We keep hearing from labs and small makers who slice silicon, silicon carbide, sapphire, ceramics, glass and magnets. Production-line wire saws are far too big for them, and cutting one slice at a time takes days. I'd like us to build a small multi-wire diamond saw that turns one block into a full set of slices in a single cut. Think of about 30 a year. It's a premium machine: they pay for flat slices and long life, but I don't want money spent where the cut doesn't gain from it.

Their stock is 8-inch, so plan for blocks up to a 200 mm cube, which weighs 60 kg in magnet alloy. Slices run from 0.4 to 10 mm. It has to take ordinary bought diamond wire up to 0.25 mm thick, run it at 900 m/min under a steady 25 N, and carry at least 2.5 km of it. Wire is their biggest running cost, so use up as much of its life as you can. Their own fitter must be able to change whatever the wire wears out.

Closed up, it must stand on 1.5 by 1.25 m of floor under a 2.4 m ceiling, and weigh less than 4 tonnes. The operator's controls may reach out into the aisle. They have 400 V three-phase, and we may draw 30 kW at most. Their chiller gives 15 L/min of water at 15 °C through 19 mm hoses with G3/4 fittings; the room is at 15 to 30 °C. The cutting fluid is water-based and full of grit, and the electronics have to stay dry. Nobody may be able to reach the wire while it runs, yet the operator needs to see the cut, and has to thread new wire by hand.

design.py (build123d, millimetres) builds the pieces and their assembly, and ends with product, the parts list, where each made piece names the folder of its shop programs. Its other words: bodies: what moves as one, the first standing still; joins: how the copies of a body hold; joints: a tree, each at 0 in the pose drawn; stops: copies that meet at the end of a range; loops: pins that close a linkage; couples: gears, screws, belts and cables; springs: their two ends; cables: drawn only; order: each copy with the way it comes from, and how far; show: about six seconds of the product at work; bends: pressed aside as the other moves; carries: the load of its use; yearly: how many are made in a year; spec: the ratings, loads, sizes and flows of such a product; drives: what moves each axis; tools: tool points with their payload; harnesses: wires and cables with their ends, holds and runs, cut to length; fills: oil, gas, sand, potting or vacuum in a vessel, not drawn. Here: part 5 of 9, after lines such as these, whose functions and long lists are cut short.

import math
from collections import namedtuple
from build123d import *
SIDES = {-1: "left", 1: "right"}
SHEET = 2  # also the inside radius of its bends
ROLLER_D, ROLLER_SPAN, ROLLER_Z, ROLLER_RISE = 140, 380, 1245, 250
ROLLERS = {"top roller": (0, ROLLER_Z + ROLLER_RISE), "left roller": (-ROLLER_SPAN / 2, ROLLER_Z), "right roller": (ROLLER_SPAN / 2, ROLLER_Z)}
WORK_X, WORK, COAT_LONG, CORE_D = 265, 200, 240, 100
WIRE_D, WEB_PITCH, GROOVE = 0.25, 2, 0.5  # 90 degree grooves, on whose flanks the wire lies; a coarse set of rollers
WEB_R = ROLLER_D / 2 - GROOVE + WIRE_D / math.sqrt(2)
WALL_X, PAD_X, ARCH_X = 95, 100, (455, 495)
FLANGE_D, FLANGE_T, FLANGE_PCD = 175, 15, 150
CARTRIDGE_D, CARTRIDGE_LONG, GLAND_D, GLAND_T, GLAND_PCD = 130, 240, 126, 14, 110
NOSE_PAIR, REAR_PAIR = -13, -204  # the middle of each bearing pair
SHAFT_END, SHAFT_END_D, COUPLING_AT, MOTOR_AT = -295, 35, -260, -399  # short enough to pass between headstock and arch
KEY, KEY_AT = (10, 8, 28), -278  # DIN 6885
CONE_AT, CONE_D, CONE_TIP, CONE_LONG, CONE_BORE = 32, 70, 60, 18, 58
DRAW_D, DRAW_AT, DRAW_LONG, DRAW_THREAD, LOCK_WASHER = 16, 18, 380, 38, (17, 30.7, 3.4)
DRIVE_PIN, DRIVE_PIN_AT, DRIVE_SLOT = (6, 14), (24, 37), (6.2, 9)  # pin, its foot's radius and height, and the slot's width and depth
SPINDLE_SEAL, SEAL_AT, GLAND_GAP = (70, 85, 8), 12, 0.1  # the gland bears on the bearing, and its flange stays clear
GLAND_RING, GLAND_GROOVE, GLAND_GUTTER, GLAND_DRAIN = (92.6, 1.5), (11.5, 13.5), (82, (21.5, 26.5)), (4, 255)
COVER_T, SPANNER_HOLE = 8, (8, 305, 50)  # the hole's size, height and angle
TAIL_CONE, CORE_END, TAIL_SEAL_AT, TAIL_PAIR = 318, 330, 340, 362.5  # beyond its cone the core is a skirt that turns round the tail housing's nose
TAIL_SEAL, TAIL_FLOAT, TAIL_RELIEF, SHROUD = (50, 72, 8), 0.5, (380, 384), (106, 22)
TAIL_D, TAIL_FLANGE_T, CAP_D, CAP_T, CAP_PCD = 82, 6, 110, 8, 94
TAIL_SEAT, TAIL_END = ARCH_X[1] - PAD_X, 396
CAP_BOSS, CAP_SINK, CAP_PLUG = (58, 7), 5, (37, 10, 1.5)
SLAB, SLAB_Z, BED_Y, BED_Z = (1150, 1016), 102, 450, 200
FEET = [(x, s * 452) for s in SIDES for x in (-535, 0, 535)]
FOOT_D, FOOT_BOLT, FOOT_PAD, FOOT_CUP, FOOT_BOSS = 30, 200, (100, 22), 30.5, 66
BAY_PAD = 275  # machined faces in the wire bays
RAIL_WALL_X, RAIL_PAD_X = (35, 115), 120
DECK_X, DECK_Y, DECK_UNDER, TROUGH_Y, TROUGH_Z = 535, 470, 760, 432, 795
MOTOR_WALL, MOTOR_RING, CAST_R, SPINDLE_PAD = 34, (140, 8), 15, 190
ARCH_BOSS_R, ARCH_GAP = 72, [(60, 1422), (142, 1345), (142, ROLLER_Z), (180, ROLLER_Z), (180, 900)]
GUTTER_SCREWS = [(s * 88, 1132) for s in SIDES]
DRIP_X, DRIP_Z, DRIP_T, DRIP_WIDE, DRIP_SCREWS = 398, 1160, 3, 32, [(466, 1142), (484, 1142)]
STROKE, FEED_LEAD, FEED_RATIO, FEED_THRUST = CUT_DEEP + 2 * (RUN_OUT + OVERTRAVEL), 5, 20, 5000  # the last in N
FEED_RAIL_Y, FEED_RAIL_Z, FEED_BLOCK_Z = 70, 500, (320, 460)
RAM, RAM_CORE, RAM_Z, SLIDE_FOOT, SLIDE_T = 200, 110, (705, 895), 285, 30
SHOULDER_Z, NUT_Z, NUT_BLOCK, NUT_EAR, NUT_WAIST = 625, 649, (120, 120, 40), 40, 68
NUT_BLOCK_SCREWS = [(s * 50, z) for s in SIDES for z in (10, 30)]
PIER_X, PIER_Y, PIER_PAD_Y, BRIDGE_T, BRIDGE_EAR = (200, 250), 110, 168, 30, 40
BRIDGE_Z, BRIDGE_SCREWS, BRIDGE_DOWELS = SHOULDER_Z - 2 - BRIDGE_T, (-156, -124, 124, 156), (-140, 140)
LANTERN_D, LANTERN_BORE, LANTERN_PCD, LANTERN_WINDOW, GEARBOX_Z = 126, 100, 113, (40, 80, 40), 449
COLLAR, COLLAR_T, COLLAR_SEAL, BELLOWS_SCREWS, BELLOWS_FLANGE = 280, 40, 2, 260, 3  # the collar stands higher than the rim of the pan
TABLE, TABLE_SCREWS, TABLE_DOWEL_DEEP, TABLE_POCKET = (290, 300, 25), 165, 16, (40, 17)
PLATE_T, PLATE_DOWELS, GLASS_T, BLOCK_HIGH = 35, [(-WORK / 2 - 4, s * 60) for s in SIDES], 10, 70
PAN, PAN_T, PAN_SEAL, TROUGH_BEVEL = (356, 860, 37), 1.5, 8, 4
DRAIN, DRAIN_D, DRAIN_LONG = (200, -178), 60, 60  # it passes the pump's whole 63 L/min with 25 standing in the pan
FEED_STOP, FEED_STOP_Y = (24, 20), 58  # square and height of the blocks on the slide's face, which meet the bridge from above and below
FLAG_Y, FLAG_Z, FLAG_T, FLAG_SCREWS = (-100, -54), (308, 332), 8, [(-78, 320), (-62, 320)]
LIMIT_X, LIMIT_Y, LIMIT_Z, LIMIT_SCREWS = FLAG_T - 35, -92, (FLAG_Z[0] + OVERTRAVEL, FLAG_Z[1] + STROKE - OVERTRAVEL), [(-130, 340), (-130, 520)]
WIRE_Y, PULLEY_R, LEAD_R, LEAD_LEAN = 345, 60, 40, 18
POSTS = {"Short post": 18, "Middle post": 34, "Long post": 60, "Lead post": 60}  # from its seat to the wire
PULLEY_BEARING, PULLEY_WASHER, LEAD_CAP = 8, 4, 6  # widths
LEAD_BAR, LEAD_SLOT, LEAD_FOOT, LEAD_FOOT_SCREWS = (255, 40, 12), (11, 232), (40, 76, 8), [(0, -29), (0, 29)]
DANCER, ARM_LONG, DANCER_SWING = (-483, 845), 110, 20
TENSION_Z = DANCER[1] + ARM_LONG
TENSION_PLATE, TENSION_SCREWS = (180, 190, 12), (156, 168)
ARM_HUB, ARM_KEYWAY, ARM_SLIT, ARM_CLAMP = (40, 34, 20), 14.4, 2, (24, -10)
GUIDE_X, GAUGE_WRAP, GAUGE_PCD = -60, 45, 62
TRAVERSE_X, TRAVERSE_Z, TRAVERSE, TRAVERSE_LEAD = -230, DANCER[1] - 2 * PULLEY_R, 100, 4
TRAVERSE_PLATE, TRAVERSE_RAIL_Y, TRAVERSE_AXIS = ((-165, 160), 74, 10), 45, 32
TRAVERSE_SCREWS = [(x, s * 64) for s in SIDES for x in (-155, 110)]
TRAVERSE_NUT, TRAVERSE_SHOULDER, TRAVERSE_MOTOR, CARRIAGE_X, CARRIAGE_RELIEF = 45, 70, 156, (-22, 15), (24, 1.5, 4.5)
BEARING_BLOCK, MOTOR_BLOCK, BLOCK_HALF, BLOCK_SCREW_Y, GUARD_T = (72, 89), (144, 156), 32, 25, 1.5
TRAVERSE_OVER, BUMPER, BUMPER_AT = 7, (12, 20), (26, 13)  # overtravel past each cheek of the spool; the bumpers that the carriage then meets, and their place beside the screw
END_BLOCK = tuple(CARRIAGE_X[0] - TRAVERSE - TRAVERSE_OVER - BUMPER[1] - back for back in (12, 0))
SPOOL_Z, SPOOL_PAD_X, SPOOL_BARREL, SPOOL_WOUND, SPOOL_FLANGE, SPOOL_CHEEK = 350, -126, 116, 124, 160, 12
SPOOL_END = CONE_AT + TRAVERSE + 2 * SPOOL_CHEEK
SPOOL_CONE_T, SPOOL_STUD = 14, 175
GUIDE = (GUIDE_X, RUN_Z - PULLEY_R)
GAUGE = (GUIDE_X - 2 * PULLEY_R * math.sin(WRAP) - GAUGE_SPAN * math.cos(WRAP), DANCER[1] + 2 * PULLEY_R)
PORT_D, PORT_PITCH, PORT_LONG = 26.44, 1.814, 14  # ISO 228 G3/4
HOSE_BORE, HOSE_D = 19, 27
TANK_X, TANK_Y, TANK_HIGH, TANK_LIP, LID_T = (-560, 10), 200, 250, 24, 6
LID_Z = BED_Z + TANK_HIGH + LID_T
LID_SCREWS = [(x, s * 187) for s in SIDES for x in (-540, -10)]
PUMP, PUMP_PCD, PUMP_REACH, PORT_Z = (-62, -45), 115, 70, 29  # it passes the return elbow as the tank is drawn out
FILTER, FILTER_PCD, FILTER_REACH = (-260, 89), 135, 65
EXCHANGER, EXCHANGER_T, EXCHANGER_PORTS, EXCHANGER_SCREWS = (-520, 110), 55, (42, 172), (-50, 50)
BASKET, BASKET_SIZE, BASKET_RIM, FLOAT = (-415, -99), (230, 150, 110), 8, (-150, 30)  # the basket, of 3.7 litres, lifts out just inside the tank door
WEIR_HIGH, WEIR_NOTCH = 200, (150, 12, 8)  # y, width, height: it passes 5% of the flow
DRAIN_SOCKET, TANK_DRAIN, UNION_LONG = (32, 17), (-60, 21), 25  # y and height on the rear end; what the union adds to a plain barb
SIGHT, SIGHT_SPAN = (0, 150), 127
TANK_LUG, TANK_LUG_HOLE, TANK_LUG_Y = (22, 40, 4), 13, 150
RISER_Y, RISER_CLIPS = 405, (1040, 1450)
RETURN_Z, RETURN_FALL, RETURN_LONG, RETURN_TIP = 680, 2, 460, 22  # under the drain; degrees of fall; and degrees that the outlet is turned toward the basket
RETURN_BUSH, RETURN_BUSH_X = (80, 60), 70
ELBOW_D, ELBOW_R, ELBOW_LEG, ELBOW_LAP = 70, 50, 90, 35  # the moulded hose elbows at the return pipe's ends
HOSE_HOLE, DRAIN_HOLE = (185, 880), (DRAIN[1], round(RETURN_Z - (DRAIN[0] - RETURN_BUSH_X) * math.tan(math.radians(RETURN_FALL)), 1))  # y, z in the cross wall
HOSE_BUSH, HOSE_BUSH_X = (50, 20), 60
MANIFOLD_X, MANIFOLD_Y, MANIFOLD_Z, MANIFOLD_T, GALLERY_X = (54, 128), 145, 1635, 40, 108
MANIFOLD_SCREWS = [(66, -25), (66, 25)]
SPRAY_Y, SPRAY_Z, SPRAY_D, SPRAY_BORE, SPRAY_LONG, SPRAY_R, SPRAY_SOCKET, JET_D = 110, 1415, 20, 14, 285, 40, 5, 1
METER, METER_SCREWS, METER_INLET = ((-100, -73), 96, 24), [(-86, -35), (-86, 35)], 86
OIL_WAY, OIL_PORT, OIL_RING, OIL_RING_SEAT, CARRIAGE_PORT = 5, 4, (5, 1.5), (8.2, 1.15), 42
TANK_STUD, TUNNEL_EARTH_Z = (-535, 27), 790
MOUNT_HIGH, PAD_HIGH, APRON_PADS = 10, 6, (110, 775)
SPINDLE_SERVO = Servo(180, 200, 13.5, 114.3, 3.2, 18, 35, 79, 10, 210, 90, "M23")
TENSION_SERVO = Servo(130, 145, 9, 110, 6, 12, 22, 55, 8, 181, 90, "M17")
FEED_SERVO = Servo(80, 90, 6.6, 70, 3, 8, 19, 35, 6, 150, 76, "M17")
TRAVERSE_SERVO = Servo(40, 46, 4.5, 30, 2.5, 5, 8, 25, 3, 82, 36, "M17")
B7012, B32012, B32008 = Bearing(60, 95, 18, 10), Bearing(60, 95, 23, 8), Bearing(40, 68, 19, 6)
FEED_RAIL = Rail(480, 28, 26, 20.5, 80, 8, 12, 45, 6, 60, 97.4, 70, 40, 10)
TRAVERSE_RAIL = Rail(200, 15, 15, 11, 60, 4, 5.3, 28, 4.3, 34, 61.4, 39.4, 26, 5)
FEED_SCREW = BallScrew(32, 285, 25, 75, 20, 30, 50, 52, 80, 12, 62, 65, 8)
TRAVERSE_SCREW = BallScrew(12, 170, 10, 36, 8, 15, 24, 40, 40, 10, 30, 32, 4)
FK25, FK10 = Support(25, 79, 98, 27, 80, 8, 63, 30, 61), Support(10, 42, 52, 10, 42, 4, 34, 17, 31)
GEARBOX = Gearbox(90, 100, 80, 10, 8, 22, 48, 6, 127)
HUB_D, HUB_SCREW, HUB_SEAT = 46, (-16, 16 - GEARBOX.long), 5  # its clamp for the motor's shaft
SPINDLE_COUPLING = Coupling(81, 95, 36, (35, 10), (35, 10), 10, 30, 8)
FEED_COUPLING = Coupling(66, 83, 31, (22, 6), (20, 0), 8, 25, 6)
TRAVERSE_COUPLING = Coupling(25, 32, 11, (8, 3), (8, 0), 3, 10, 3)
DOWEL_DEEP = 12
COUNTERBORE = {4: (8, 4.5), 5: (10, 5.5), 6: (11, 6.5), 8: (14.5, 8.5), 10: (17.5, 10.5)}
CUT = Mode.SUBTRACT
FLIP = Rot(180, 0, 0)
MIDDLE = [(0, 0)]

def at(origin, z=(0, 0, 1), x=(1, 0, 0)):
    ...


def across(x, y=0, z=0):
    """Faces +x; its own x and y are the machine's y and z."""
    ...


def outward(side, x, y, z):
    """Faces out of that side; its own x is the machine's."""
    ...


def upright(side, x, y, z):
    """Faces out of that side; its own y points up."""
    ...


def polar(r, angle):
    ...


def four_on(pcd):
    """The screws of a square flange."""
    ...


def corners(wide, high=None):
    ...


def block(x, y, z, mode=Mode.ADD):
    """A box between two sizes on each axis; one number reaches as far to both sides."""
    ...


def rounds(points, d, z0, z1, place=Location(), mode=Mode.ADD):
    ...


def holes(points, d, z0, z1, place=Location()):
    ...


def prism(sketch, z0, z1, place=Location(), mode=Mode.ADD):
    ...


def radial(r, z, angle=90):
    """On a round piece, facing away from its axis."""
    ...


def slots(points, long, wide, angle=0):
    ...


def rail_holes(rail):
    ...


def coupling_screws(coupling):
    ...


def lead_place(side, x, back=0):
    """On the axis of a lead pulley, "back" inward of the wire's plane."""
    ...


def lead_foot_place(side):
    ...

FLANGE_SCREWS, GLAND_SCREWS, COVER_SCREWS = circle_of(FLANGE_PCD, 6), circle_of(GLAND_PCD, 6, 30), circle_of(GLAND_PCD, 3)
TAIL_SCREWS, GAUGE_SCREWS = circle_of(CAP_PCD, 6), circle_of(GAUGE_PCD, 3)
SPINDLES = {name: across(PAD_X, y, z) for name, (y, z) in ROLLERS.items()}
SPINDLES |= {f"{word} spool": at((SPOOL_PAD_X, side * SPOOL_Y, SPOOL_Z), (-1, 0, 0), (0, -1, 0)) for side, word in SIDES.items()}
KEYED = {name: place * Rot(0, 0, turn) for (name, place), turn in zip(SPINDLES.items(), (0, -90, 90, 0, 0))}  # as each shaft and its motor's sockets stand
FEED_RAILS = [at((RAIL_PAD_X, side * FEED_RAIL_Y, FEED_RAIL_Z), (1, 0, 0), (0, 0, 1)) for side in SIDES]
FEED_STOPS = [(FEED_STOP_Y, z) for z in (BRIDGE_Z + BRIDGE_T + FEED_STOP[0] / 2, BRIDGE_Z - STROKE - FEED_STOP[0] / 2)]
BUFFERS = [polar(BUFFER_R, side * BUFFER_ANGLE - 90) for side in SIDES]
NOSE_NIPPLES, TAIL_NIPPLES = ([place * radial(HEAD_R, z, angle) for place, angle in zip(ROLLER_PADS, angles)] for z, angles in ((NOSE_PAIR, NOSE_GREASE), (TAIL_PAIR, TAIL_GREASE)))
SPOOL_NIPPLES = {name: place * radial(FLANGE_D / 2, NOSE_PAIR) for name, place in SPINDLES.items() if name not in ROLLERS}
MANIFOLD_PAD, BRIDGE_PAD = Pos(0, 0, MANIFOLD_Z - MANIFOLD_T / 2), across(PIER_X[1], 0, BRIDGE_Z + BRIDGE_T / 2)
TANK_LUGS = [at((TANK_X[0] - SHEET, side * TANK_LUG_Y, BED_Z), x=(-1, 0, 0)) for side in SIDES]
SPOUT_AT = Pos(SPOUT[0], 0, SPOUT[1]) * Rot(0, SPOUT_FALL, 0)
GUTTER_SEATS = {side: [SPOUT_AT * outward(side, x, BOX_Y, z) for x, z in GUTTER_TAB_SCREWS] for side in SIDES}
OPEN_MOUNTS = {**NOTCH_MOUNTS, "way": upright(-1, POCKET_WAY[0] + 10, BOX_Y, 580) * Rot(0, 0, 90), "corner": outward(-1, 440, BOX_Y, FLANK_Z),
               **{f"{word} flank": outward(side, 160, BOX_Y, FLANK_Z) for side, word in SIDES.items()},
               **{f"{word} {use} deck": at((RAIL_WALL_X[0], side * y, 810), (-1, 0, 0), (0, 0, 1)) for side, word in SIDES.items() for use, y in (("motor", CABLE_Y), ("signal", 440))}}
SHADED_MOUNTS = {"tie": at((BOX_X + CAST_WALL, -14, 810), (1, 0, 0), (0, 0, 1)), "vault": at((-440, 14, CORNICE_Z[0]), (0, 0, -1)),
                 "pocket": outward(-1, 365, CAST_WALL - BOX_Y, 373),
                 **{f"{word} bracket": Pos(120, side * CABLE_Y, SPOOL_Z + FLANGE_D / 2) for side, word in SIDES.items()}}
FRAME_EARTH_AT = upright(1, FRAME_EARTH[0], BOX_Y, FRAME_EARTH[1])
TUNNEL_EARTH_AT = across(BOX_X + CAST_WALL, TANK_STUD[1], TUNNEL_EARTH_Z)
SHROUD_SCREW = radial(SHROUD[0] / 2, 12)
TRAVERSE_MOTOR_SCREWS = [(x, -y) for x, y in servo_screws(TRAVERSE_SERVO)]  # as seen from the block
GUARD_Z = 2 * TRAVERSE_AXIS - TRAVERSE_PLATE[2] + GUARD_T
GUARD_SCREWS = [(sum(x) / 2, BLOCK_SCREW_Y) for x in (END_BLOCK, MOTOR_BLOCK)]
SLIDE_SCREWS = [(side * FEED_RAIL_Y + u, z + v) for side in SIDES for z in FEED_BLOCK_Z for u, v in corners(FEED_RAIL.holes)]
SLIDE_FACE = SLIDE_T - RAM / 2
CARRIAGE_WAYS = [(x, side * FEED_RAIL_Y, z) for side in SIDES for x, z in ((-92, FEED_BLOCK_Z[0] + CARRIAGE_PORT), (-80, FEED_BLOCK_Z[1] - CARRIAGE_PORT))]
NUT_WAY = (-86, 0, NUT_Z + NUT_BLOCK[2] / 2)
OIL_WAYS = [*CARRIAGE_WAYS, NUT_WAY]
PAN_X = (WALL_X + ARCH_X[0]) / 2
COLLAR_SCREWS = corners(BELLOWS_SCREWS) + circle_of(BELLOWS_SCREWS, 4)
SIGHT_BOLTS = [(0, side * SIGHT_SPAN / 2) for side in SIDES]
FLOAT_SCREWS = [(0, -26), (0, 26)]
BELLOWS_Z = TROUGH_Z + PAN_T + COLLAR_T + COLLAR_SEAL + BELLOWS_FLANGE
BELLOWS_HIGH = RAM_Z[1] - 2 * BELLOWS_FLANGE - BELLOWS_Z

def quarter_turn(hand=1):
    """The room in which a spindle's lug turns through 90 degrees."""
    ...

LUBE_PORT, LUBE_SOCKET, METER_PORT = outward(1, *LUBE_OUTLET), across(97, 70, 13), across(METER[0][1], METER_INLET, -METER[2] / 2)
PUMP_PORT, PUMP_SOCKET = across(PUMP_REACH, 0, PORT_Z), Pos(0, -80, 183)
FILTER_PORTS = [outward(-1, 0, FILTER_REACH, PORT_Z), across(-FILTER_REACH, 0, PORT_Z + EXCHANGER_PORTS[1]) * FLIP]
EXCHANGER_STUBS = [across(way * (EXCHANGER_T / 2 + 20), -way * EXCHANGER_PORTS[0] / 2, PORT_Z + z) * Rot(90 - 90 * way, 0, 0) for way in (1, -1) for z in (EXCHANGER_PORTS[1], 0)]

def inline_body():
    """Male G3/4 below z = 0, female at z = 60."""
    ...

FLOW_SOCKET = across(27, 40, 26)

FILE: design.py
def make_flow_switch():
    with BuildPart() as switch:
        inline_body()
        block(15, (0, 55), (10, 42))
        rounds(MIDDLE, 12, -12, 0, FLOW_SOCKET)
        holes(MIDDLE, 17, -PORT_LONG, 60)
    return switch.part


def make_valve_body():
    with BuildPart() as body:
        inline_body()
        rounds([(0, 24)], 36, -20, 26, upright(1, 0, 0, 0))
        holes([(0, 24)], 28.1, -15, 15, upright(1, 0, 0, 0))
        holes([(0, 24)], 10.1, 15, 26, upright(1, 0, 0, 0))
        holes(MIDDLE, 17, -PORT_LONG, 60)
        prism(quarter_turn(), 18, 24, upright(1, 0, 0, 24), CUT)
    return body.part


def make_valve_plug():
    """Ball, stem and lever, about the stem; drawn open."""
    with BuildPart() as plug:
        rounds(MIDDLE, 28, -14.9, 14.9)  # the ball as a cylinder
        rounds(MIDDLE, 10, 0, 30)
        block(2, (0, -7.5), (19, 23))
        prism(slots(MIDDLE, 56, 14, 90), 26.1, 40)
        holes(MIDDLE, 17, -15, 15, upright(1, 0, 0, 0))
    return plug.part


def make_hose(points, radius, bore=HOSE_BORE, outside=HOSE_D):
    with BuildPart() as hose:
        with BuildLine():
            FilletPolyline(*points, radius=radius) if radius else Line(*points)
        with BuildSketch(Plane(points[0], z_dir=Vector(points[1]) - Vector(points[0]))):
            Circle(outside / 2)
            Circle(bore / 2, mode=CUT)
        sweep()
    return hose.part


# ======== Where each copy stands, what it moves with, and at which step it is fitted

PLACES, BODIES = {}, {"frame": []}
UNITS, MOUNTS = {}, {}  # by their use: the copies that wires end on, and those that they are tied to
ORDER, JOINS, JOINTS, STOPS, COUPLES, MOTORS, CABLES, SPRINGS, BENDS, LOOPS = ([] for _ in range(10))
UP, DOWN, FORWARD, REARWARD = (0, 0, 1), (0, 0, -1), (1, 0, 0), (-1, 0, 0)
WET = "Stainless cap"  # where coolant splashes or drips; those of the spindles and the table's corners are black


def listed(vector):
    return [round(v, 4) + 0 for v in vector]


def out(place, sign=1):
    return listed(Plane(place).z_dir * sign)


def put(piece, places, body="frame"):
    names = []
    for place in places if isinstance(places, list) else [places]:
        PLACES.setdefault(piece, []).append(place)
        names.append(f"{piece}-{len(PLACES[piece])}")
    BODIES.setdefault(body, []).extend(names)
    return names


def step(steps, names, way=None, travel=None):
    """way: the side it comes from, several moves outward from its place, or a word for what is laid in place."""
    how = {"in_place": way} if isinstance(way, str) else {"from": listed(way), "travel": travel} if travel else {"path": way} if way else {}
    steps.append({"put": names, **how})


def fit(steps, piece, place, way=None, travel=None, body="frame", via=(), **joins):
    """Fits one copy, or several from the same side. Further words are joins: weld="Roof-1".

    via: in a tight place each copy comes alone, by these points (outward from its place; None keeps a size), or by those that a function gives for it.
    """
    places = place if isinstance(place, list) else [place]
    names = put(piece, places, body)
    if not via:
        step(steps, names, way, travel)
    for name, own in zip(names, places if via else []):
        points = [own.position, own.position + Vector(way) * travel]
        for point in via(own.position) if callable(via) else via:
            points.append(Vector(*(old if new is None else new for old, new in zip(points[-1], point))))
        step(steps, [name], [listed(b - a) for a, b in zip(points, points[1:]) if a != b])
    JOINS.extend([name, other, kind] for name in names for kind, others in joins.items() for other in (others if isinstance(others, list) else [others]))
    return names if isinstance(place, list) else names[0]


def fit_group(steps, name, own, way, travel=None):
    steps.append({"group": name, "steps": own})
    step(steps, ["@" + name], way, travel)


def spots(place, points):
    return [place * Pos(*point) for point in points]


def screws(steps, d, long, place, points=MIDDLE, body="frame", kind="Cap", travel=None, via=()):
    """Their heads bear on the place."""
    return fit(steps, f"{kind} screw M{d}x{long}", spots(place, points), out(place), travel or long + 2, body, via)


def clinch(steps, d, place, points, sheet, via=(), kind="Clinch"):
    fit(steps, f"{kind} nut M{d}", spots(place, points), out(place), 4, via=via, press=sheet)


def aside(names, by):
    """These are pushed out of the way of the last step."""
    ORDER[-1]["aside"] = {name: by for name in names}


def joint(name, kind, on, place, **more):
    """The body of the same name moves on the place's z axis."""
    JOINTS.append({"name": name, "type": kind, "on": on, "moves": name, "at": listed(place.position), "axis": out(place), **more})


def stop(name, value, first, second):
    STOPS.append({"joint": name, "at": value, "between": [first, second]})


def bearing(steps, size, place, inner, outer, way, travel):
    rings = put(f"Bearing {size} inner ring", place, inner) + put(f"Bearing {size} outer ring", place, outer)
    step(steps, rings, way, travel)
    return rings


def motor(steps, name, place, body, way=None, travel=None):
    parts = put(f"{name} motor case", place) + put(f"{name} motor shaft", place, body)
    step(steps, parts, way, travel)
    return parts


def lay_coupling(steps, use, coupling, place, body, shafts, way, travel):
    own = []
    name = fit(own, f"{use} coupling", place, body=body)
    screws(own, coupling.screw, coupling.screw_long, place * across(coupling.seat), coupling_screws(coupling), body)
    fit_group(steps, f"{body} coupling", own, way, travel)
    JOINS.extend([name, shaft, "clamp"] for shaft in shafts)
    return name


def lay_pads(steps, places, on, body="frame", via=()):
    for name, place in places.items():
        MOUNTS[name] = fit(steps, "Tie pad", place, out(place), 12, body, via, glue=on), place * Pos(0, 0, PAD_HIGH)


def lay_earth_stud(steps, name, place, on, body="frame"):
    UNITS[name] = fit(steps, "Earth stud", place, out(place), 20, body, weld=on)


def lay_frame():
    fit(ORDER, "Frame", Location())
    for name, place in (OPEN_MOUNTS | SHADED_MOUNTS).items():
        MOUNTS[name] = fit(ORDER, "Tie mount", place, out(place), 12, via={"tie": [(None, None, 900)], "pocket": [(None, 100, None)]}.get(name)), place * Pos(0, 0, MOUNT_HIGH)
    UNITS["frame stud"] = fit(ORDER, "Earth bolt", FRAME_EARTH_AT, out(FRAME_EARTH_AT), 20)
    UNITS["tunnel stud"] = fit(ORDER, "Earth bolt", TUNNEL_EARTH_AT, FORWARD, 20, via=[(None, None, 900)])
    legs = fit(ORDER, "Levelling screw", spots(Pos(0, 0, FOOT_PAD[1] + FOOT_BOLT), FEET), DOWN, 145)
    for foot in FEET:
        fit(ORDER, "Foot nut", Pos(*foot, BED_Z), UP, 41)
    pads = fit(ORDER, "Foot pad", spots(Location(), FEET), DOWN, 30)
    JOINS.extend([leg, pad, "rests"] for leg, pad in zip(legs, pads))


def lay_feed():
    axis = Pos(WORK_X, 0, 0)
    covered = [(u, v) for u, v in rail_holes(FEED_RAIL) if any(abs(FEED_RAIL_Z + u - z) < FEED_RAIL.block_long / 2 for z in FEED_BLOCK_Z)]
    for place in FEED_RAILS:
        steps, sunk = [], place * Pos(0, 0, FEED_RAIL.high - FEED_RAIL.sink)
        rail = fit(steps, "Feed rail", place)
        blocks = fit(steps, "Feed rail block", [place * Pos(z - FEED_RAIL_Z, 0) * Rot(0, 0, turn) for z, turn in zip(FEED_BLOCK_Z, (0, 180))], DOWN, 280, "feed")
        fit_group(ORDER, rail.lower(), steps, FORWARD, 450)
        screws(ORDER, 8, 30, sunk, [point for point in rail_holes(FEED_RAIL) if point not in covered])
        screws(ORDER, 8, 30, sunk, covered, travel=70)
        aside(blocks, [0, 0, FEED_RAIL.pitch])

    steps = []
    pan = fit(steps, "Pan", Pos(PAN_X, 0, TROUGH_Z) * FLIP, rests="Frame-1")
    fit(steps, "Pan collar", axis * Pos(0, 0, TROUGH_Z + PAN_T), UP, 50, weld=pan)
    fit(steps, "Drain spigot", Pos(*DRAIN, TROUGH_Z) * FLIP, DOWN, 20, weld=pan)
    fit_group(ORDER, "pan", steps, [[0, 0, 120], [0, -1000, 0]])
    fit(ORDER, "Pan seal", Pos(PAN_X, 0, TROUGH_Z + PAN[2]), "poured", glue=[pan, "Frame-1"])

    steps, shoulder = [], axis * Pos(0, 0, SHOULDER_Z)
    fit(ORDER, "Dowel pin", spots(BRIDGE_PAD * Pos(0, 0, -DOWEL_DEEP), [(y, 0) for y in BRIDGE_DOWELS]), FORWARD, 30, press="Frame-1")
    bridge = fit(steps, "Feed bridge", axis * Pos(0, 0, BRIDGE_Z))
    step(steps, put("Feed support housing", shoulder) + put("Feed support inner", shoulder, "feed screw"), DOWN, 40)
    screws(steps, 8, 45, axis * Pos(0, 0, BRIDGE_Z - FK25.flange_t) * FLIP, four_on(FK25.pcd))
    fit_group(ORDER, "feed bridge", steps, FORWARD, 350)
    screws(ORDER, 10, 60, across(PIER_X[1] + BRIDGE_EAR), [(y, BRIDGE_Z + BRIDGE_T / 2) for y in BRIDGE_SCREWS])

    steps, seat = [], axis * Pos(0, 0, NUT_Z)
    pair = put("Feed ball screw", shoulder, "feed screw") + put("Feed ball nut", seat, "feed")
    step(steps, pair)
    fit(steps, "Nut block", seat, UP, FEED_SCREW.thread, "feed")
    screws(steps, 8, 25, seat * Pos(0, 0, -FEED_SCREW.flange_t) * FLIP, four_on(FEED_SCREW.pcd), "feed")
    fit_group(ORDER, "feed screw", steps, UP, 1150)
    fit(ORDER, "Lock nut M25", shoulder * Pos(0, 0, -FK25.inner) * FLIP, DOWN, 50, "feed screw")
    steps, foot, sunk = [], axis * Pos(0, 0, SLIDE_FOOT), OIL_RING_SEAT[1] / 2
    fit(ORDER, "Oil ring", [axis * across(-RAM / 2 - sunk, y, z) for _, y, z in CARRIAGE_WAYS], FORWARD, 10, "feed")
    fit(ORDER, "Oil ring", axis * across(SLIDE_FACE + sunk, *NUT_WAY[1:]), REARWARD, 10, "feed")
    fit(steps, "Feed slide", axis, body="feed")
    fit(steps, "Oil ring", [foot * Pos(x, y, -sunk) for x, y, _ in OIL_WAYS], DOWN, 10, "feed")
    fit(steps, "Metering block", foot, DOWN, 30, "feed")
    screws(steps, 5, 35, foot * Pos(0, 0, -METER[2]) * FLIP, METER_SCREWS, "feed")
    fit(steps, "Oil fitting", foot * METER_PORT, FORWARD, 20, "feed")
    fit_group(ORDER, "feed slide", steps, UP, 1400)
    screws(ORDER, 8, 30, axis * across(SLIDE_FACE - COUNTERBORE[8][1]), SLIDE_SCREWS, "feed")
    screws(ORDER, 8, 60, seat * across(SLIDE_FACE + NUT_EAR), NUT_BLOCK_SCREWS, "feed")

    def beside(point):
        return [(WORK_X + 1.7 * (point.X - WORK_X), 1.7 * point.Y, None)]

    gearbox = axis * Pos(0, 0, GEARBOX_Z) * Rot(0, 0, -90)
    coupling = lay_coupling(ORDER, "Feed", FEED_COUPLING, gearbox * Pos(0, 0, GEARBOX.reach - 30), "feed screw", pair[:1], DOWN, 40)
    fit(ORDER, "Feed lantern", axis * Pos(0, 0, GEARBOX_Z), [[0, 0, -135], [350, 0, 0]])
    fit(ORDER, "Cap screw M6x35", spots(axis * Pos(0, 0, BRIDGE_Z + BRIDGE_T - COUNTERBORE[6][1]), four_on(LANTERN_PCD)), [[0, 0, 45], [350, 0, 0]])
    aside(BODIES["feed"], [0, 0, 60])
    gears = put("Gearbox housing", gearbox) + put("Gearbox shaft", gearbox, "feed screw") + put("Gearbox hub", gearbox, "feed rotor")
    step(ORDER, gears, [[0, 0, -55], [350, 0, 0]])
    screws(ORDER, 6, 16, gearbox * Pos(0, 0, -GEARBOX.flange) * FLIP, four_on(GEARBOX.bolts), via=beside)
    flange = gearbox * Pos(0, 0, -GEARBOX.long)
    parts = motor(ORDER, "Feed", flange, "feed rotor", [[0, 0, -38], [350, 0, 0]])
    screws(ORDER, 5, 16, gearbox * across(HUB_SEAT), [HUB_SCREW], "feed rotor", travel=62)
    screws(ORDER, 6, 20, flange * Pos(0, 0, -FEED_SERVO.flange) * FLIP, four_on(FEED_SERVO.bolts), via=beside)
    JOINS.extend([[coupling, gears[1], "clamp"], [gears[2], parts[1], "clamp"]])

    face = axis * across(SLIDE_FACE)
    ends = fit(ORDER, "Feed stop", spots(face, FEED_STOPS), FORWARD, 350, "feed")
    screws(ORDER, 10, 30, face * Pos(0, 0, FEED_STOP[1] - COUNTERBORE[10][1]), FEED_STOPS, "feed")
    fit(ORDER, "Limit flag", face, FORWARD, 350, "feed")
    screws(ORDER, 5, 16, face * Pos(0, 0, FLAG_T), FLAG_SCREWS, "feed")

    steps, limits = [], spots(across(PIER_X[1] + LIMIT_X + SHEET), [(LIMIT_Y, z) for z in LIMIT_Z])
    fit(steps, "Limit bracket", Pos(PIER_X[1], 0, 0))
    fit(steps, "Limit sensor", limits, FORWARD, 60)
    fit(steps, "Sensor nut M12", [place * Pos(0, 0, -SHEET) * FLIP for place in limits], REARWARD, 25)
    fit_group(ORDER, "limit sensors", steps, FORWARD, 350)
    screws(ORDER, 6, 12, across(PIER_X[1] + SHEET), LIMIT_SCREWS)

    fit(ORDER, "Collar seal", axis * Pos(0, 0, BELLOWS_Z - BELLOWS_FLANGE - COLLAR_SEAL), UP, 150)
    fit(ORDER, "Bellows foot flange", axis * Pos(0, 0, BELLOWS_Z - BELLOWS_FLANGE), UP, 150)
    screws(ORDER, 6, 16, axis * Pos(0, 0, BELLOWS_Z), COLLAR_SCREWS, kind=WET, via=[(None, None, 1000), (WORK_X, 0, None)])
    bellows = fit(ORDER, "Bellows", axis * Pos(0, 0, BELLOWS_Z), UP, 150)
    fit(ORDER, "Bellows head flange", axis * Pos(0, 0, BELLOWS_Z + BELLOWS_HIGH), UP, 50, "feed")
    SPRINGS.append({"copy": bellows, "from": ["frame", [WORK_X, 0, BELLOWS_Z]], "to": ["feed", [WORK_X, 0, BELLOWS_Z + BELLOWS_HIGH]]})  # it only stretches, and bears nothing
    top = axis * Pos(0, 0, TABLE_Z)
    table = fit(ORDER, "Table", axis * Pos(0, 0, RAM_Z[1]), [[0, 0, TABLE_POCKET[1] + 3], [450, 0, 0]], body="feed")
    screws(ORDER, 10, 35, top * Pos(0, 0, -COUNTERBORE[10][1]), corners(TABLE_SCREWS), "feed", kind=WET)
    screws(ORDER, 6, 25, top * Pos(0, 0, -COUNTERBORE[6][1]), corners(BELLOWS_SCREWS), "feed")
    fit(ORDER, "Dowel pin", spots(top * Pos(0, 0, -TABLE_DOWEL_DEEP), PLATE_DOWELS), UP, 30, "feed", press=table)

    joint("feed", "slide", "frame", Pos(RAIL_PAD_X + FEED_RAIL.high, 0, FEED_RAIL_Z), range=[0, STROKE])
    joint("feed screw", "hinge", "frame", shoulder)
    joint("feed rotor", "hinge", "frame", flange)
    stop("feed", 0, ends[0], bridge)
    stop("feed", STROKE, ends[1], bridge)
    COUPLES.append({"follows": "feed screw", "drive": "feed", "ratio": -360 / FEED_LEAD, "between": pair, "unit": True})
    COUPLES.append({"follows": "feed rotor", "drive": "feed screw", "ratio": FEED_RATIO, "between": [gears[2], gears[1]], "unit": True})
    MOTORS.append({"joint": "feed", "by": parts, "rated": FEED_THRUST, "peak": 7000, "speed": 12.5, "brake": True})  # the drive holds it to what the screw's support bears

def lay_spindle(name):
    """A cartridge and its motor."""
    steps, pad = [], SPINDLES[name]
    nose, tail, keyed = out(pad), out(pad, -1), KEYED[name]
    shaft = fit(steps, "Spindle shaft", keyed, body=name)
    rings = [bearing(steps, 32012, pad * Pos(0, 0, NOSE_PAIR) * turn, name, "frame", tail, 360) for turn in (Location(), FLIP)]
    fit(steps, "Spindle sleeve", pad * Pos(0, 0, REAR_PAIR + B7012.wide), tail, 330, name)
    fit(steps, "Spindle housing", pad, tail, 370)
    rings += [bearing(steps, 7012, pad * Pos(0, 0, REAR_PAIR) * turn, name, "frame", tail, 130) for turn in (Location(), FLIP)]
    JOINS.extend([inner, shaft, "press"] for inner, _ in rings)
    fit(steps, "Lock nut M60", pad * Pos(0, 0, REAR_PAIR - B7012.wide) * FLIP, tail, 90, name)
    back = pad * Pos(0, 0, -CARTRIDGE_LONG) * FLIP
    fit(steps, "Spindle cover", back, tail, 70)
    screws(steps, 6, 16, back * Pos(0, 0, COVER_T), COVER_SCREWS)
    fit(steps, "Spindle key", keyed * upright(1, 0, SHAFT_END_D / 2 - 5, KEY_AT), out(keyed * upright(1, 0, 0, 0)), 15, name, press=shaft)
    sealed = []
    gland = fit(sealed, "Spindle gland", pad)
    fit(sealed, "Spindle seal", pad * Pos(0, 0, SEAL_AT), tail, 25, press=gland)
    fit(sealed, "Gland ring", pad * Pos(0, 0, sum(GLAND_GROOVE) / 2), tail, 10)
    fit_group(steps, f"{name} gland", sealed, nose, 50)
    screws(steps, 6, 16, pad * Pos(0, 0, FLANGE_T + GLAND_T - COUNTERBORE[6][1]), GLAND_SCREWS)
    fit(steps, "Drive pin", keyed * radial(*DRIVE_PIN_AT), out(keyed * radial(*DRIVE_PIN_AT)), 15, name, press=shaft)
    fit_group(ORDER, f"{name} spindle", steps, [listed(Vector(nose) * (4 - SHAFT_END)), [0, math.copysign(500, pad.position.Y), 0]])
    screws(ORDER, 8, 25, pad * Pos(0, 0, FLANGE_T - COUNTERBORE[8][1]), FLANGE_SCREWS, travel=80)

    steps = []
    fit(ORDER, "Motor ring", pad * Pos(0, 0, MOTOR_AT + MOTOR_RING[1]) * FLIP, tail, 20)
    parts = motor(steps, "Spindle", keyed * Pos(0, 0, MOTOR_AT), name)
    lay_coupling(steps, "Spindle", SPINDLE_COUPLING, keyed * Pos(0, 0, COUPLING_AT - SPINDLE_COUPLING.long), name, [parts[1], shaft], nose, 50)
    fit_group(ORDER, f"{name} motor", steps, tail, 280)
    screws(ORDER, 12, 40, pad * Pos(0, 0, MOTOR_AT - SPINDLE_SERVO.flange) * FLIP, four_on(SPINDLE_SERVO.bolts))
    joint(name, "hinge", "frame", pad)
    MOTORS.append({"joint": name, "by": parts, "rated": 28, "peak": 84, "speed": 13640 if name in ROLLERS else 16470, "brake": False})  # 1000 m/min, on a bare spool too; past 1500 rpm the torque falls to hold 4.4 kW


def lay_roller(name):
    steps, pad = [], SPINDLES[name]
    roller = fit(steps, "Roller core", KEYED[name], body=name)
    fit(steps, "Roller coat", pad * Pos(0, 0, WORK_X - PAD_X), FORWARD, 300, name, overmould=roller)  # cast on the core, not pushed on
    fit_group(ORDER, name, steps, [[CONE_LONG + 2, 0, 0], [0, math.copysign(500, pad.position.Y), 0]])
    shroud = pad * Pos(0, 0, ARCH_X[0] - PAD_X - SHROUD[1])
    fit(ORDER, "Tail shroud", shroud, (0, math.copysign(1, pad.position.Y), 0), 400)

    steps = []
    housing = fit(steps, "Tail housing", pad)
    fit(steps, "Tail seal", pad * Pos(0, 0, TAIL_SEAL_AT) * FLIP, REARWARD, 30, press=housing)
    shaft = fit(steps, "Tail shaft", pad, REARWARD, 90, name)
    for turn in (FLIP, Location()):
        JOINS.append([bearing(steps, 32008, pad * Pos(0, 0, TAIL_PAIR) * turn, name, "frame", FORWARD, 60)[0], shaft, "press"])
    fit(steps, "Lock nut M40", pad * Pos(0, 0, TAIL_PAIR + B32008.wide), FORWARD, 30, name)
    fit_group(ORDER, f"{name} tail spindle", steps, FORWARD, 110)
    cap = fit(ORDER, "Tail cap", pad, FORWARD, 30)
    screws(ORDER, 6, 20, pad * Pos(0, 0, TAIL_SEAT + TAIL_FLANGE_T + CAP_T - CAP_SINK), TAIL_SCREWS, kind=WET)
    screws(ORDER, 6, 12, shroud * SHROUD_SCREW, kind="Set")
    fit(ORDER, "Lock washer M16", pad * Pos(0, 0, TAIL_END), FORWARD, 30, name)
    fit(ORDER, "Drawbolt", pad * Pos(0, 0, TAIL_END + LOCK_WASHER[2]), FORWARD, DRAW_LONG + 30, name)
    fit(ORDER, "Tail plug", pad * Pos(0, 0, TAIL_SEAT + TAIL_FLANGE_T + CAP_T + CAP_BOSS[1] + 2 * CAP_PLUG[2]), FORWARD, 15, press=cap)
    for places in (NOSE_NIPPLES, TAIL_NIPPLES):
        place = places[list(ROLLERS).index(name)]
        fit(ORDER, "Bearing nipple", place, out(place), 10)


def lay_spool(name):
    steps, pad = [], SPINDLES[name]
    fit(ORDER, "Spool stud", pad * Pos(0, 0, DRAW_AT), REARWARD, 50, name)
    spool = fit(steps, "Spool", KEYED[name], body=name)
    fit(steps, "Wire pack", pad * Pos(0, 0, CONE_AT + SPOOL_CHEEK), "wound", body=name, linked=spool)
    fit_group(ORDER, name, steps, REARWARD, 170)
    end = pad * Pos(0, 0, SPOOL_END)
    fit(ORDER, "Spool cone", end, REARWARD, 70, name)
    fit(ORDER, "Lock washer M16", end * Pos(0, 0, SPOOL_CONE_T), REARWARD, 30, name)
    fit(ORDER, "Nut M16", end * Pos(0, 0, SPOOL_CONE_T + LOCK_WASHER[2]), REARWARD, 30, name)
    fit(ORDER, "Bearing nipple", SPOOL_NIPPLES[name], UP, 10)


def lay_pulley(name, place, post, screw_long, on="frame", kind="Pulley"):
    steps = []
    hub = fit(steps, f"{kind} hub", place, body=name)
    fit(steps, f"{kind} rim", place, out(place), 25, name, overmould=hub)  # cast on the hub, not pushed on
    JOINS.append([bearing(steps, 6001, place * Pos(0, 0, -PULLEY_BEARING), on, name, out(place), 25)[1], hub, "press"])
    fit(steps, "Pulley circlip", place * Pos(0, 0, PULLEY_BEARING + 0.05), out(place), 10, name, snap=hub)
    fit(steps, post, place, out(place, -1), 25, on)
    fit_group(ORDER, name, steps, out(place), 150)
    washer, origin, thick = ("Lead cap", 0, LEAD_CAP) if kind == "Lead" else ("Pulley washer", PULLEY_BEARING, PULLEY_WASHER)
    fit(ORDER, washer, place * Pos(0, 0, origin), out(place), 10, on)
    screws(ORDER, 8, screw_long, place * Pos(0, 0, PULLEY_BEARING + thick), body=on, kind=WET)
    joint(name, "hinge", on, place)


def lay_traverse(side):
    steps, name = [], f"{SIDES[side]} traverse"
    pad, rotor, thick = outward(side, TRAVERSE_X, BAY_PAD, TRAVERSE_Z), f"{name} screw", TRAVERSE_PLATE[2]
    fit(steps, "Traverse plate", pad)
    for v in SIDES:
        place = pad * Pos(-TRAVERSE / 2, v * TRAVERSE_RAIL_Y, thick)
        fit(steps, "Traverse rail", place, out(pad), 30)
        screws(steps, 4, 16, place * Pos(0, 0, TRAVERSE_RAIL.high - TRAVERSE_RAIL.sink), rail_holes(TRAVERSE_RAIL))
        fit(steps, "Traverse rail block", place * Pos(TRAVERSE / 2, 0), FORWARD, 200, name)

    def on_axis(x):
        return pad * at((x, 0, TRAVERSE_AXIS), (-1, 0, 0), (0, -1, 0))

    unit = []
    pair = put("Traverse ball screw", on_axis(TRAVERSE_SHOULDER), rotor) + put("Traverse ball nut", on_axis(TRAVERSE_NUT), name)
    step(unit, pair)
    carriage = fit(unit, "Traverse carriage", pad, REARWARD, 160, name)
    screws(unit, 4, 20, on_axis(TRAVERSE_NUT + TRAVERSE_SCREW.flange_t) * FLIP, four_on(TRAVERSE_SCREW.pcd), name)
    fit_group(steps, f"{name} carriage", unit, out(pad), 60)
    for v in SIDES:
        screws(steps, 4, 14, pad * Pos(0, v * TRAVERSE_RAIL_Y, WIRE_Y - BAY_PAD - POSTS["Short post"] - COUNTERBORE[4][1]), corners(TRAVERSE_RAIL.holes), name)
    for piece, x in (("Traverse end block", END_BLOCK), ("Traverse bearing block", BEARING_BLOCK), ("Traverse motor block", MOTOR_BLOCK)):
        fit(steps, piece, on_axis(x[1]), REARWARD if x == END_BLOCK else FORWARD, 100)
        screws(steps, 5, 16, pad * Pos(sum(x) / 2, 0, COUNTERBORE[5][1]) * FLIP, [(0, v * BLOCK_SCREW_Y) for v in SIDES])
        if x == BEARING_BLOCK:
            step(steps, put("Traverse support housing", on_axis(TRAVERSE_SHOULDER)) + put("Traverse support inner", on_axis(TRAVERSE_SHOULDER), rotor), FORWARD, 100)
            screws(steps, 4, 20, on_axis(x[1] + FK10.flange_t) * FLIP, four_on(FK10.pcd))
            fit(steps, "Lock nut M10", on_axis(TRAVERSE_SHOULDER + FK10.inner) * FLIP, FORWARD, 30, rotor)
            flange = on_axis(TRAVERSE_MOTOR) * Rot(0, 0, 90 * side)
            coupling = lay_coupling(steps, "Traverse", TRAVERSE_COUPLING, flange * Pos(0, 0, TRAVERSE_SERVO.reach - TRAVERSE_COUPLING.hub), rotor, pair[:1], FORWARD, 60)
    parts = motor(steps, "Traverse", flange, rotor, FORWARD, 40)
    JOINS.append([coupling, parts[1], "clamp"])
    screws(steps, 4, 14, flange * Pos(0, 0, -TRAVERSE_SERVO.flange) * FLIP, TRAVERSE_MOTOR_SCREWS)
    ends = [fit(steps, "Traverse bumper", place, [out(place, TRAVERSE_OVER - 0.5), out(pad, 40)])
            for place in (on_axis(END_BLOCK[1]) * Pos(*BUMPER_AT) * FLIP, on_axis(BEARING_BLOCK[0]) * Pos(*BUMPER_AT))]
    fit_group(ORDER, name, steps, out(pad), 250)
    screws(ORDER, 6, 20, pad * Pos(0, 0, thick), TRAVERSE_SCREWS)
    fit(ORDER, "Traverse cover", pad, out(pad), 250)
    screws(ORDER, 4, 8, pad * Pos(0, 0, GUARD_Z), GUARD_SCREWS, kind="Button")

    limits = [-TRAVERSE - TRAVERSE_OVER, TRAVERSE_OVER]  # the motor's absolute encoder keeps it within the spool, with no run to a home switch
    joint(name, "slide", "frame", on_axis(0) * FLIP, range=limits)
    joint(rotor, "hinge", "frame", on_axis(TRAVERSE_SHOULDER) * FLIP)
    for value, bumper in zip(limits, ends):
        stop(name, value, carriage, bumper)
    COUPLES.append({"follows": rotor, "drive": name, "ratio": -360 / TRAVERSE_LEAD, "between": pair, "unit": True})
    MOTORS.append({"joint": name, "by": parts, "rated": 450, "peak": 1400, "speed": 200, "brake": False})


def lay_tension(side):
    steps, name = [], f"{SIDES[side]} tension arm"
    pad, thick = upright(side, DANCER[0], BAY_PAD, TENSION_Z), TENSION_PLATE[2]
    fit(steps, "Tension plate", pad)
    parts = put("Tension motor case", pad * Rot(0, 0, 90 * side)) + put("Tension motor shaft", pad * Rot(0, 0, 180), name)
    step(steps, parts, out(pad, -1), 70)
    screws(steps, 8, 22, pad * Pos(0, 0, -TENSION_SERVO.flange) * FLIP, four_on(TENSION_SERVO.bolts))
    buffers = fit(steps, "Buffer", spots(pad * Pos(0, 0, thick), BUFFERS), out(pad), 20)
    hub = pad * Pos(0, 0, WIRE_Y - BAY_PAD - POSTS["Middle post"])
    arm = fit(steps, "Tension arm", hub, out(pad), 50, name, clamp=parts[1])
    screws(steps, 6, 30, hub * across(ARM_HUB[0] / 2 - COUNTERBORE[6][1], *ARM_CLAMP), body=name)
    fit_group(ORDER, name, steps, out(pad), 250)
    screws(ORDER, 8, 30, pad * Pos(0, 0, thick), corners(*TENSION_SCREWS))
    joint(name, "hinge", "frame", pad, range=[-DANCER_SWING, DANCER_SWING])
    for way, buffer in zip(SIDES, buffers):
        stop(name, way * DANCER_SWING, arm, buffer)
    MOTORS.append({"joint": name, "by": parts, "rated": 11.5, "peak": 28.7, "speed": 720, "brake": False})  # the full pull takes 7.04 N m, 61% of its rating, at a standstill


def wound(body, place, r, start, end):
    """Points of the wire round the place's axis, each with the way that it runs."""
    count, plane, points = math.ceil(abs(end - start) / 65), Plane(place), []
    for k in range(count + 1):
        u, v = polar(1, start + (end - start) * k / count)
        points.append([body, listed(plane.origin + (plane.x_dir * u + plane.y_dir * v) * r), listed((plane.y_dir * u - plane.x_dir * v) * math.copysign(1, end - start))])
    return points


def lay_wire_bay(side):
    """Five pulleys lead the wire from its end of the web to the spool; gives its way."""
    word, groove = SIDES[side], WORK_X - side * WORK / 2
    lay_traverse(side)
    lay_tension(side)
    cell = outward(side, GAUGE[0], BAY_PAD, GAUGE[1])
    fit(ORDER, "Load cell", cell, out(cell), 100)
    screws(ORDER, 6, 20, cell * Pos(0, 0, 8), GAUGE_SCREWS)

    steps, foot, lead = [], lead_foot_place(side), lead_place(side, groove - LEAD_R)
    plate = fit(steps, "Lead foot", foot)
    fit(steps, "Lead bar", lead_place(side, WALL_X + LEAD_FOOT[2], POSTS["Lead post"]), FORWARD, 20, weld=plate)
    fit_group(ORDER, f"{word} lead bar", steps, (0, side, 0), 250)
    screws(ORDER, 6, 20, foot * Pos(0, 0, LEAD_FOOT[2]), LEAD_FOOT_SCREWS, kind=WET)
    lay_pulley(f"{word} lead pulley", lead, "Lead post", 100, kind="Lead")
    TURNS[f"{word} lead pulley"] = -WEB_R / LEAD_R
    fit(ORDER, "Nylon lock nut M8", lead * Pos(0, 0, -POSTS["Lead post"] - LEAD_BAR[2]) * FLIP, out(lead, -1), 120)

    through = wound("frame", lead, LEAD_R, 0, side * 90)
    for pulley, (x, z), post, screw_long, on, start, end in (
            ("guide pulley", GUIDE, "Long post", 90, "frame", 90, 90 + GAUGE_WRAP), ("gauge pulley", GAUGE, "Middle post", 55, "frame", GAUGE_WRAP - 90, -90),
            ("dancer", DANCER, "Middle post", 55, f"{word} tension arm", 90, 270), ("laying pulley", (TRAVERSE_X, TRAVERSE_Z), "Short post", 40, f"{word} traverse", 90, 0)):
        lay_pulley(f"{word} {pulley}", outward(side, x, WIRE_Y, z), post, screw_long, on)
        TURNS[f"{word} {pulley}"] = math.copysign(WEB_R / PULLEY_R, end - start)
        through += wound(on, at((x, side * WIRE_Y, z), (0, -1, 0)), PULLEY_R, start, end)
    lay_spool(f"{word} spool")
    TURNS[f"{word} spool"] = 2 * WEB_R / SPOOL_WOUND
    return through + [[f"{word} traverse", [TRAVERSE_X + PULLEY_R, side * WIRE_Y, SPOOL_Z], DOWN]]


def lay_wire(left, right):
    """One wire from spool to spool. The web runs from the left roller's front groove to the right roller's rear one, and steps a groove on each way down from the top roller."""
    slope, turns = math.degrees(math.atan2(ROLLER_SPAN / 2, ROLLER_RISE)), WORK // WEB_PITCH
    through = [[body, point, listed(-Vector(way))] for body, point, way in reversed(left)]
    for turn in range(turns):
        x = WORK_X + WORK / 2 - turn * WEB_PITCH
        through += wound("frame", across(x, *ROLLERS["left roller"]), WEB_R, 270 if turn else 180 - LEAD_LEAN, 180 - slope)
        through += wound("frame", across(x, *ROLLERS["top roller"]), WEB_R, 180 - slope, slope)
        through += wound("frame", across(x - WEB_PITCH, *ROLLERS["right roller"]), WEB_R, slope, -90 if turn < turns - 1 else LEAD_LEAN)
    CABLES.append({"d": WIRE_D, "finish": "bright steel", "through": through + right})


def barb(steps, place, piece="Hose barb"):
    """A hose barb in a port; gives its name, where its hose begins, and where the hose's clip goes."""
    start = place * Pos(0, 0, 11 + UNION_LONG * (piece == "Hose union"))
    return fit(steps, piece, place, out(place), 20), tuple(start.position), start * Pos(0, 0, 10)


def lay_clips(steps, hose, places, piece="Ear clip"):
    """Open bands, hooked round the hose and pinched tight at the ear."""
    fit(steps, piece, places, "opened", crimp=hose)


def lay_valve(steps, name, mouth, turn=0):
    """turn: 0 if it is drawn open, and 90 if shut."""
    stem = mouth * upright(1, 0, 0, 24)
    valve = put("Valve body", mouth) + put("Valve plug", stem * Rot(0, 0, turn), name)
    step(steps, valve, out(mouth), 20)
    joint(name, "hinge", "frame", stem, range=[-turn, 90 - turn], holds_by=valve)


def lay_tank():
    steps, lid = [], Pos(0, 0, LID_Z)
    shell = fit(steps, "Tank shell", Pos(0, 0, BED_Z), rests="Frame-1")  # it stands on the bed, but two screwed lugs hold it
    clinch(steps, 5, lid * Pos(0, 0, -LID_T - SHEET) * FLIP, LID_SCREWS, shell, kind="Stainless clinch")
    fit(steps, "Tank weir", across(sum(TANK_X) / 2, 0, BED_Z + SHEET + WEIR_HIGH / 2), FORWARD, 300, weld=shell)
    fit(steps, "Tank end", across(TANK_X[1], 0, BED_Z + TANK_HIGH / 2), FORWARD, 20, weld=shell)
    rear = across(TANK_X[0] - SHEET, 0, BED_Z)
    end, drain = fit(steps, "Tank rear end", rear, REARWARD, 20, weld=shell), rear * Pos(*TANK_DRAIN) * Rot(0, 180, 0)
    fit(steps, "Tank lug", TANK_LUGS, REARWARD, 20, weld=end)
    fit(steps, "Drain socket", drain, REARWARD, 20, weld=end)
    lay_valve(steps, "drain valve", drain * Pos(0, 0, DRAIN_SOCKET[1]), 90)
    fit(steps, "Sight gauge", rear * Pos(*SIGHT) * FLIP, REARWARD, 30)
    fit(steps, "Gauge nut", spots(rear * Pos(*SIGHT, SHEET), SIGHT_BOLTS), FORWARD, 30)
    cover = fit(steps, "Tank lid", lid, UP, 20)
    lay_earth_stud(steps, "tank stud", lid * Pos(*TANK_STUD), cover)
    screws(steps, 5, 10, lid, LID_SCREWS, kind="Button")
    fit(steps, "Chip basket", lid * Pos(*BASKET), UP, BASKET_SIZE[2] + 10, rests=cover)
    fit(steps, "Float switch", lid * Pos(*FLOAT), UP, 180)
    screws(steps, 6, 12, lid * Pos(*FLOAT, 4), FLOAT_SCREWS, kind=WET)
    pump_at = lid * Pos(*PUMP) * Rot(0, 0, 180)
    fit(steps, "Coolant pump", pump_at, UP, 260)
    screws(steps, 6, 16, lid * Pos(*PUMP, 10), four_on(PUMP_PCD), kind=WET, via=lambda point: [(None, 2 * point.Y - PUMP[1], None)])
    fit(steps, "Coolant filter", lid * Pos(*FILTER), UP, 50)
    screws(steps, 6, 12, lid * Pos(*FILTER, 6), four_on(FILTER_PCD), kind=WET)
    pump = barb(steps, pump_at * PUMP_PORT)
    inlet, outlet = (barb(steps, lid * Pos(*FILTER) * place) for place in FILTER_PORTS)
    cooler = []
    fit(cooler, "Heat exchanger", lid * Pos(*EXCHANGER))
    warm, cool, *_ = [barb(cooler, lid * Pos(*EXCHANGER) * place, "Hose union" if k == 1 else "Hose barb") for k, place in enumerate(EXCHANGER_STUBS)]  # the last two take the chiller's hoses
    HOSES["Pump hose"] = [pump[1], (FILTER[0], PUMP[1], LID_Z + PORT_Z), inlet[1]], 25  # a moulded elbow
    HOSES["Filter hose"] = [outlet[1], warm[1]], 0
    fit(steps, "Pump hose", Location(), "threaded", crimp=[pump[0], inlet[0]])
    fit(steps, "Filter hose", Location(), REARWARD, 40, crimp=[outlet[0], warm[0]])
    fit_group(steps, "exchanger", cooler, REARWARD, 60)
    screws(steps, 6, 12, lid * Pos(*EXCHANGER, 4), [(0, y) for y in EXCHANGER_SCREWS], kind=WET)
    lay_clips(steps, "Pump hose-1", [pump[2], inlet[2]])
    lay_clips(steps, "Filter hose-1", [outlet[2], warm[2]])
    fit_group(ORDER, "tank", steps, REARWARD, 650)
    for place in TANK_LUGS:
        screws(ORDER, 6, 16, place * Pos(TANK_LUG_HOLE, 0, TANK_LUG[2]))
    return cool


def lay_spray(cool):
    steps, level = [], Pos(0, 0, MANIFOLD_Z)
    manifold = fit(steps, "Manifold", level)
    pipes = [Pos(GALLERY_X, side * SPRAY_Y, SPRAY_Z) for side in SIDES]
    for word, place in zip(SIDES.values(), pipes):
        fit(steps, f"{word.title()} spray pipe", place, DOWN, 20, weld=manifold)
    fit(steps, "Spray plug", [place * across(SPRAY_LONG) for place in pipes], FORWARD, 20)
    mouth = outward(1, GALLERY_X, MANIFOLD_Y, MANIFOLD_Z) * Rot(0, 0, -90)
    lay_valve(steps, "spray valve", mouth)
    fit(steps, "Flow switch", mouth * Pos(0, 0, 60), out(mouth), 20)
    feed = barb(steps, mouth * Pos(0, 0, 120))
    fit_group(ORDER, "spray pipes", steps, [[50, 0, 0], [0, 0, 500]])
    screws(ORDER, 8, 55, level * Pos(0, 0, MANIFOLD_T / 2), MANIFOLD_SCREWS, kind=WET)
    y, z = HOSE_HOLE
    fit(ORDER, "Hose bush", across(HOSE_BUSH_X, y, z), REARWARD, WALL_X, glue="Frame-1")
    HOSES["Supply hose"] = [cool[1], (-336, *cool[1][1:]), (-336, y, z), (165, y, z), (GALLERY_X, RISER_Y, z), (GALLERY_X, RISER_Y, MANIFOLD_Z), feed[1]], (66, 120, 60, 120, 90)
    fit(ORDER, "Supply hose", Location(), "threaded", crimp=[cool[0], feed[0]], clamp=["Hose clip-1", "Hose clip-2"])
    lay_clips(ORDER, "Supply hose-1", [cool[2], feed[2]])


def lay_return():
    """From the pan a straight pipe falls through the cross wall to the rear of the tank, with a moulded elbow at each end."""
    (run, fall), (down, inward) = polar(1, RETURN_FALL), polar(1, RETURN_TIP)
    way, up, neck = Vector(-run, 0, -fall), Vector(UP), ELBOW_LEG - ELBOW_LAP
    first = Vector(*DRAIN, RETURN_Z)
    last, clip = first + way * (RETURN_LONG + 2 * neck), neck + 12
    HOSES["Drain hose"] = [tuple(p) for p in (first + up * ELBOW_LEG, first, first + way * ELBOW_LEG)], ELBOW_R, DRAIN_D, ELBOW_D
    HOSES["Return elbow"] = [tuple(p) for p in (last - way * ELBOW_LEG, last, last + Vector(0, inward, -down) * ELBOW_LEG)], ELBOW_R, DRAIN_D, ELBOW_D
    bush = fit(ORDER, "Return bush", across(RETURN_BUSH_X - RETURN_BUSH[1] / 2, *DRAIN_HOLE), REARWARD, 750, glue="Frame-1")
    pipe = fit(ORDER, "Return pipe", at(first + way * neck, way, (0, 1, 0)), way, 750, press=bush)
    hose = fit(ORDER, "Drain hose", Location(), "threaded", crimp=["Drain spigot-1", pipe])
    lay_clips(ORDER, hose, [at(first + along * clip, along, (0, 1, 0)) for along in (up, way)], "Drain ear clip")
    lay_clips(ORDER, fit(ORDER, "Return elbow", Location(), way, 350, crimp=pipe), [at(last - way * clip, way, (0, 1, 0))], "Drain ear clip")


def lay_gutter():
    fit(ORDER, "Gutter", Pos(WALL_X, 0, 0), FORWARD, 100)
    screws(ORDER, 6, 12, across(WALL_X + SHEET), GUTTER_SCREWS, kind="Button")


def lay_pulley_gutters():
    for side, word in SIDES.items():
        fit(ORDER, f"{word.title()} pulley gutter", SPOUT_AT, [[-90, 0, 0], [0, 0, -25], [0, side * 110, 0], [-110, 0, 0], [0, side * 250, 0]])
        for seat in GUTTER_SEATS[side]:
            screws(ORDER, 5, 10, seat * Pos(0, 0, PAN_T), kind="Button")


def lay_drip_guards():
    for side, word in SIDES.items():
        fit(ORDER, f"{word.title()} drip guard", Location(), [[0, 0, -50], [0, -side * 100, 0], [200, 0, 0]])
        screws(ORDER, 5, 12, outward(-side, 0, DRIP_T - ARCH_GAP[-1][0], 0), [(x, side * z) for x, z in DRIP_SCREWS], kind="Button")
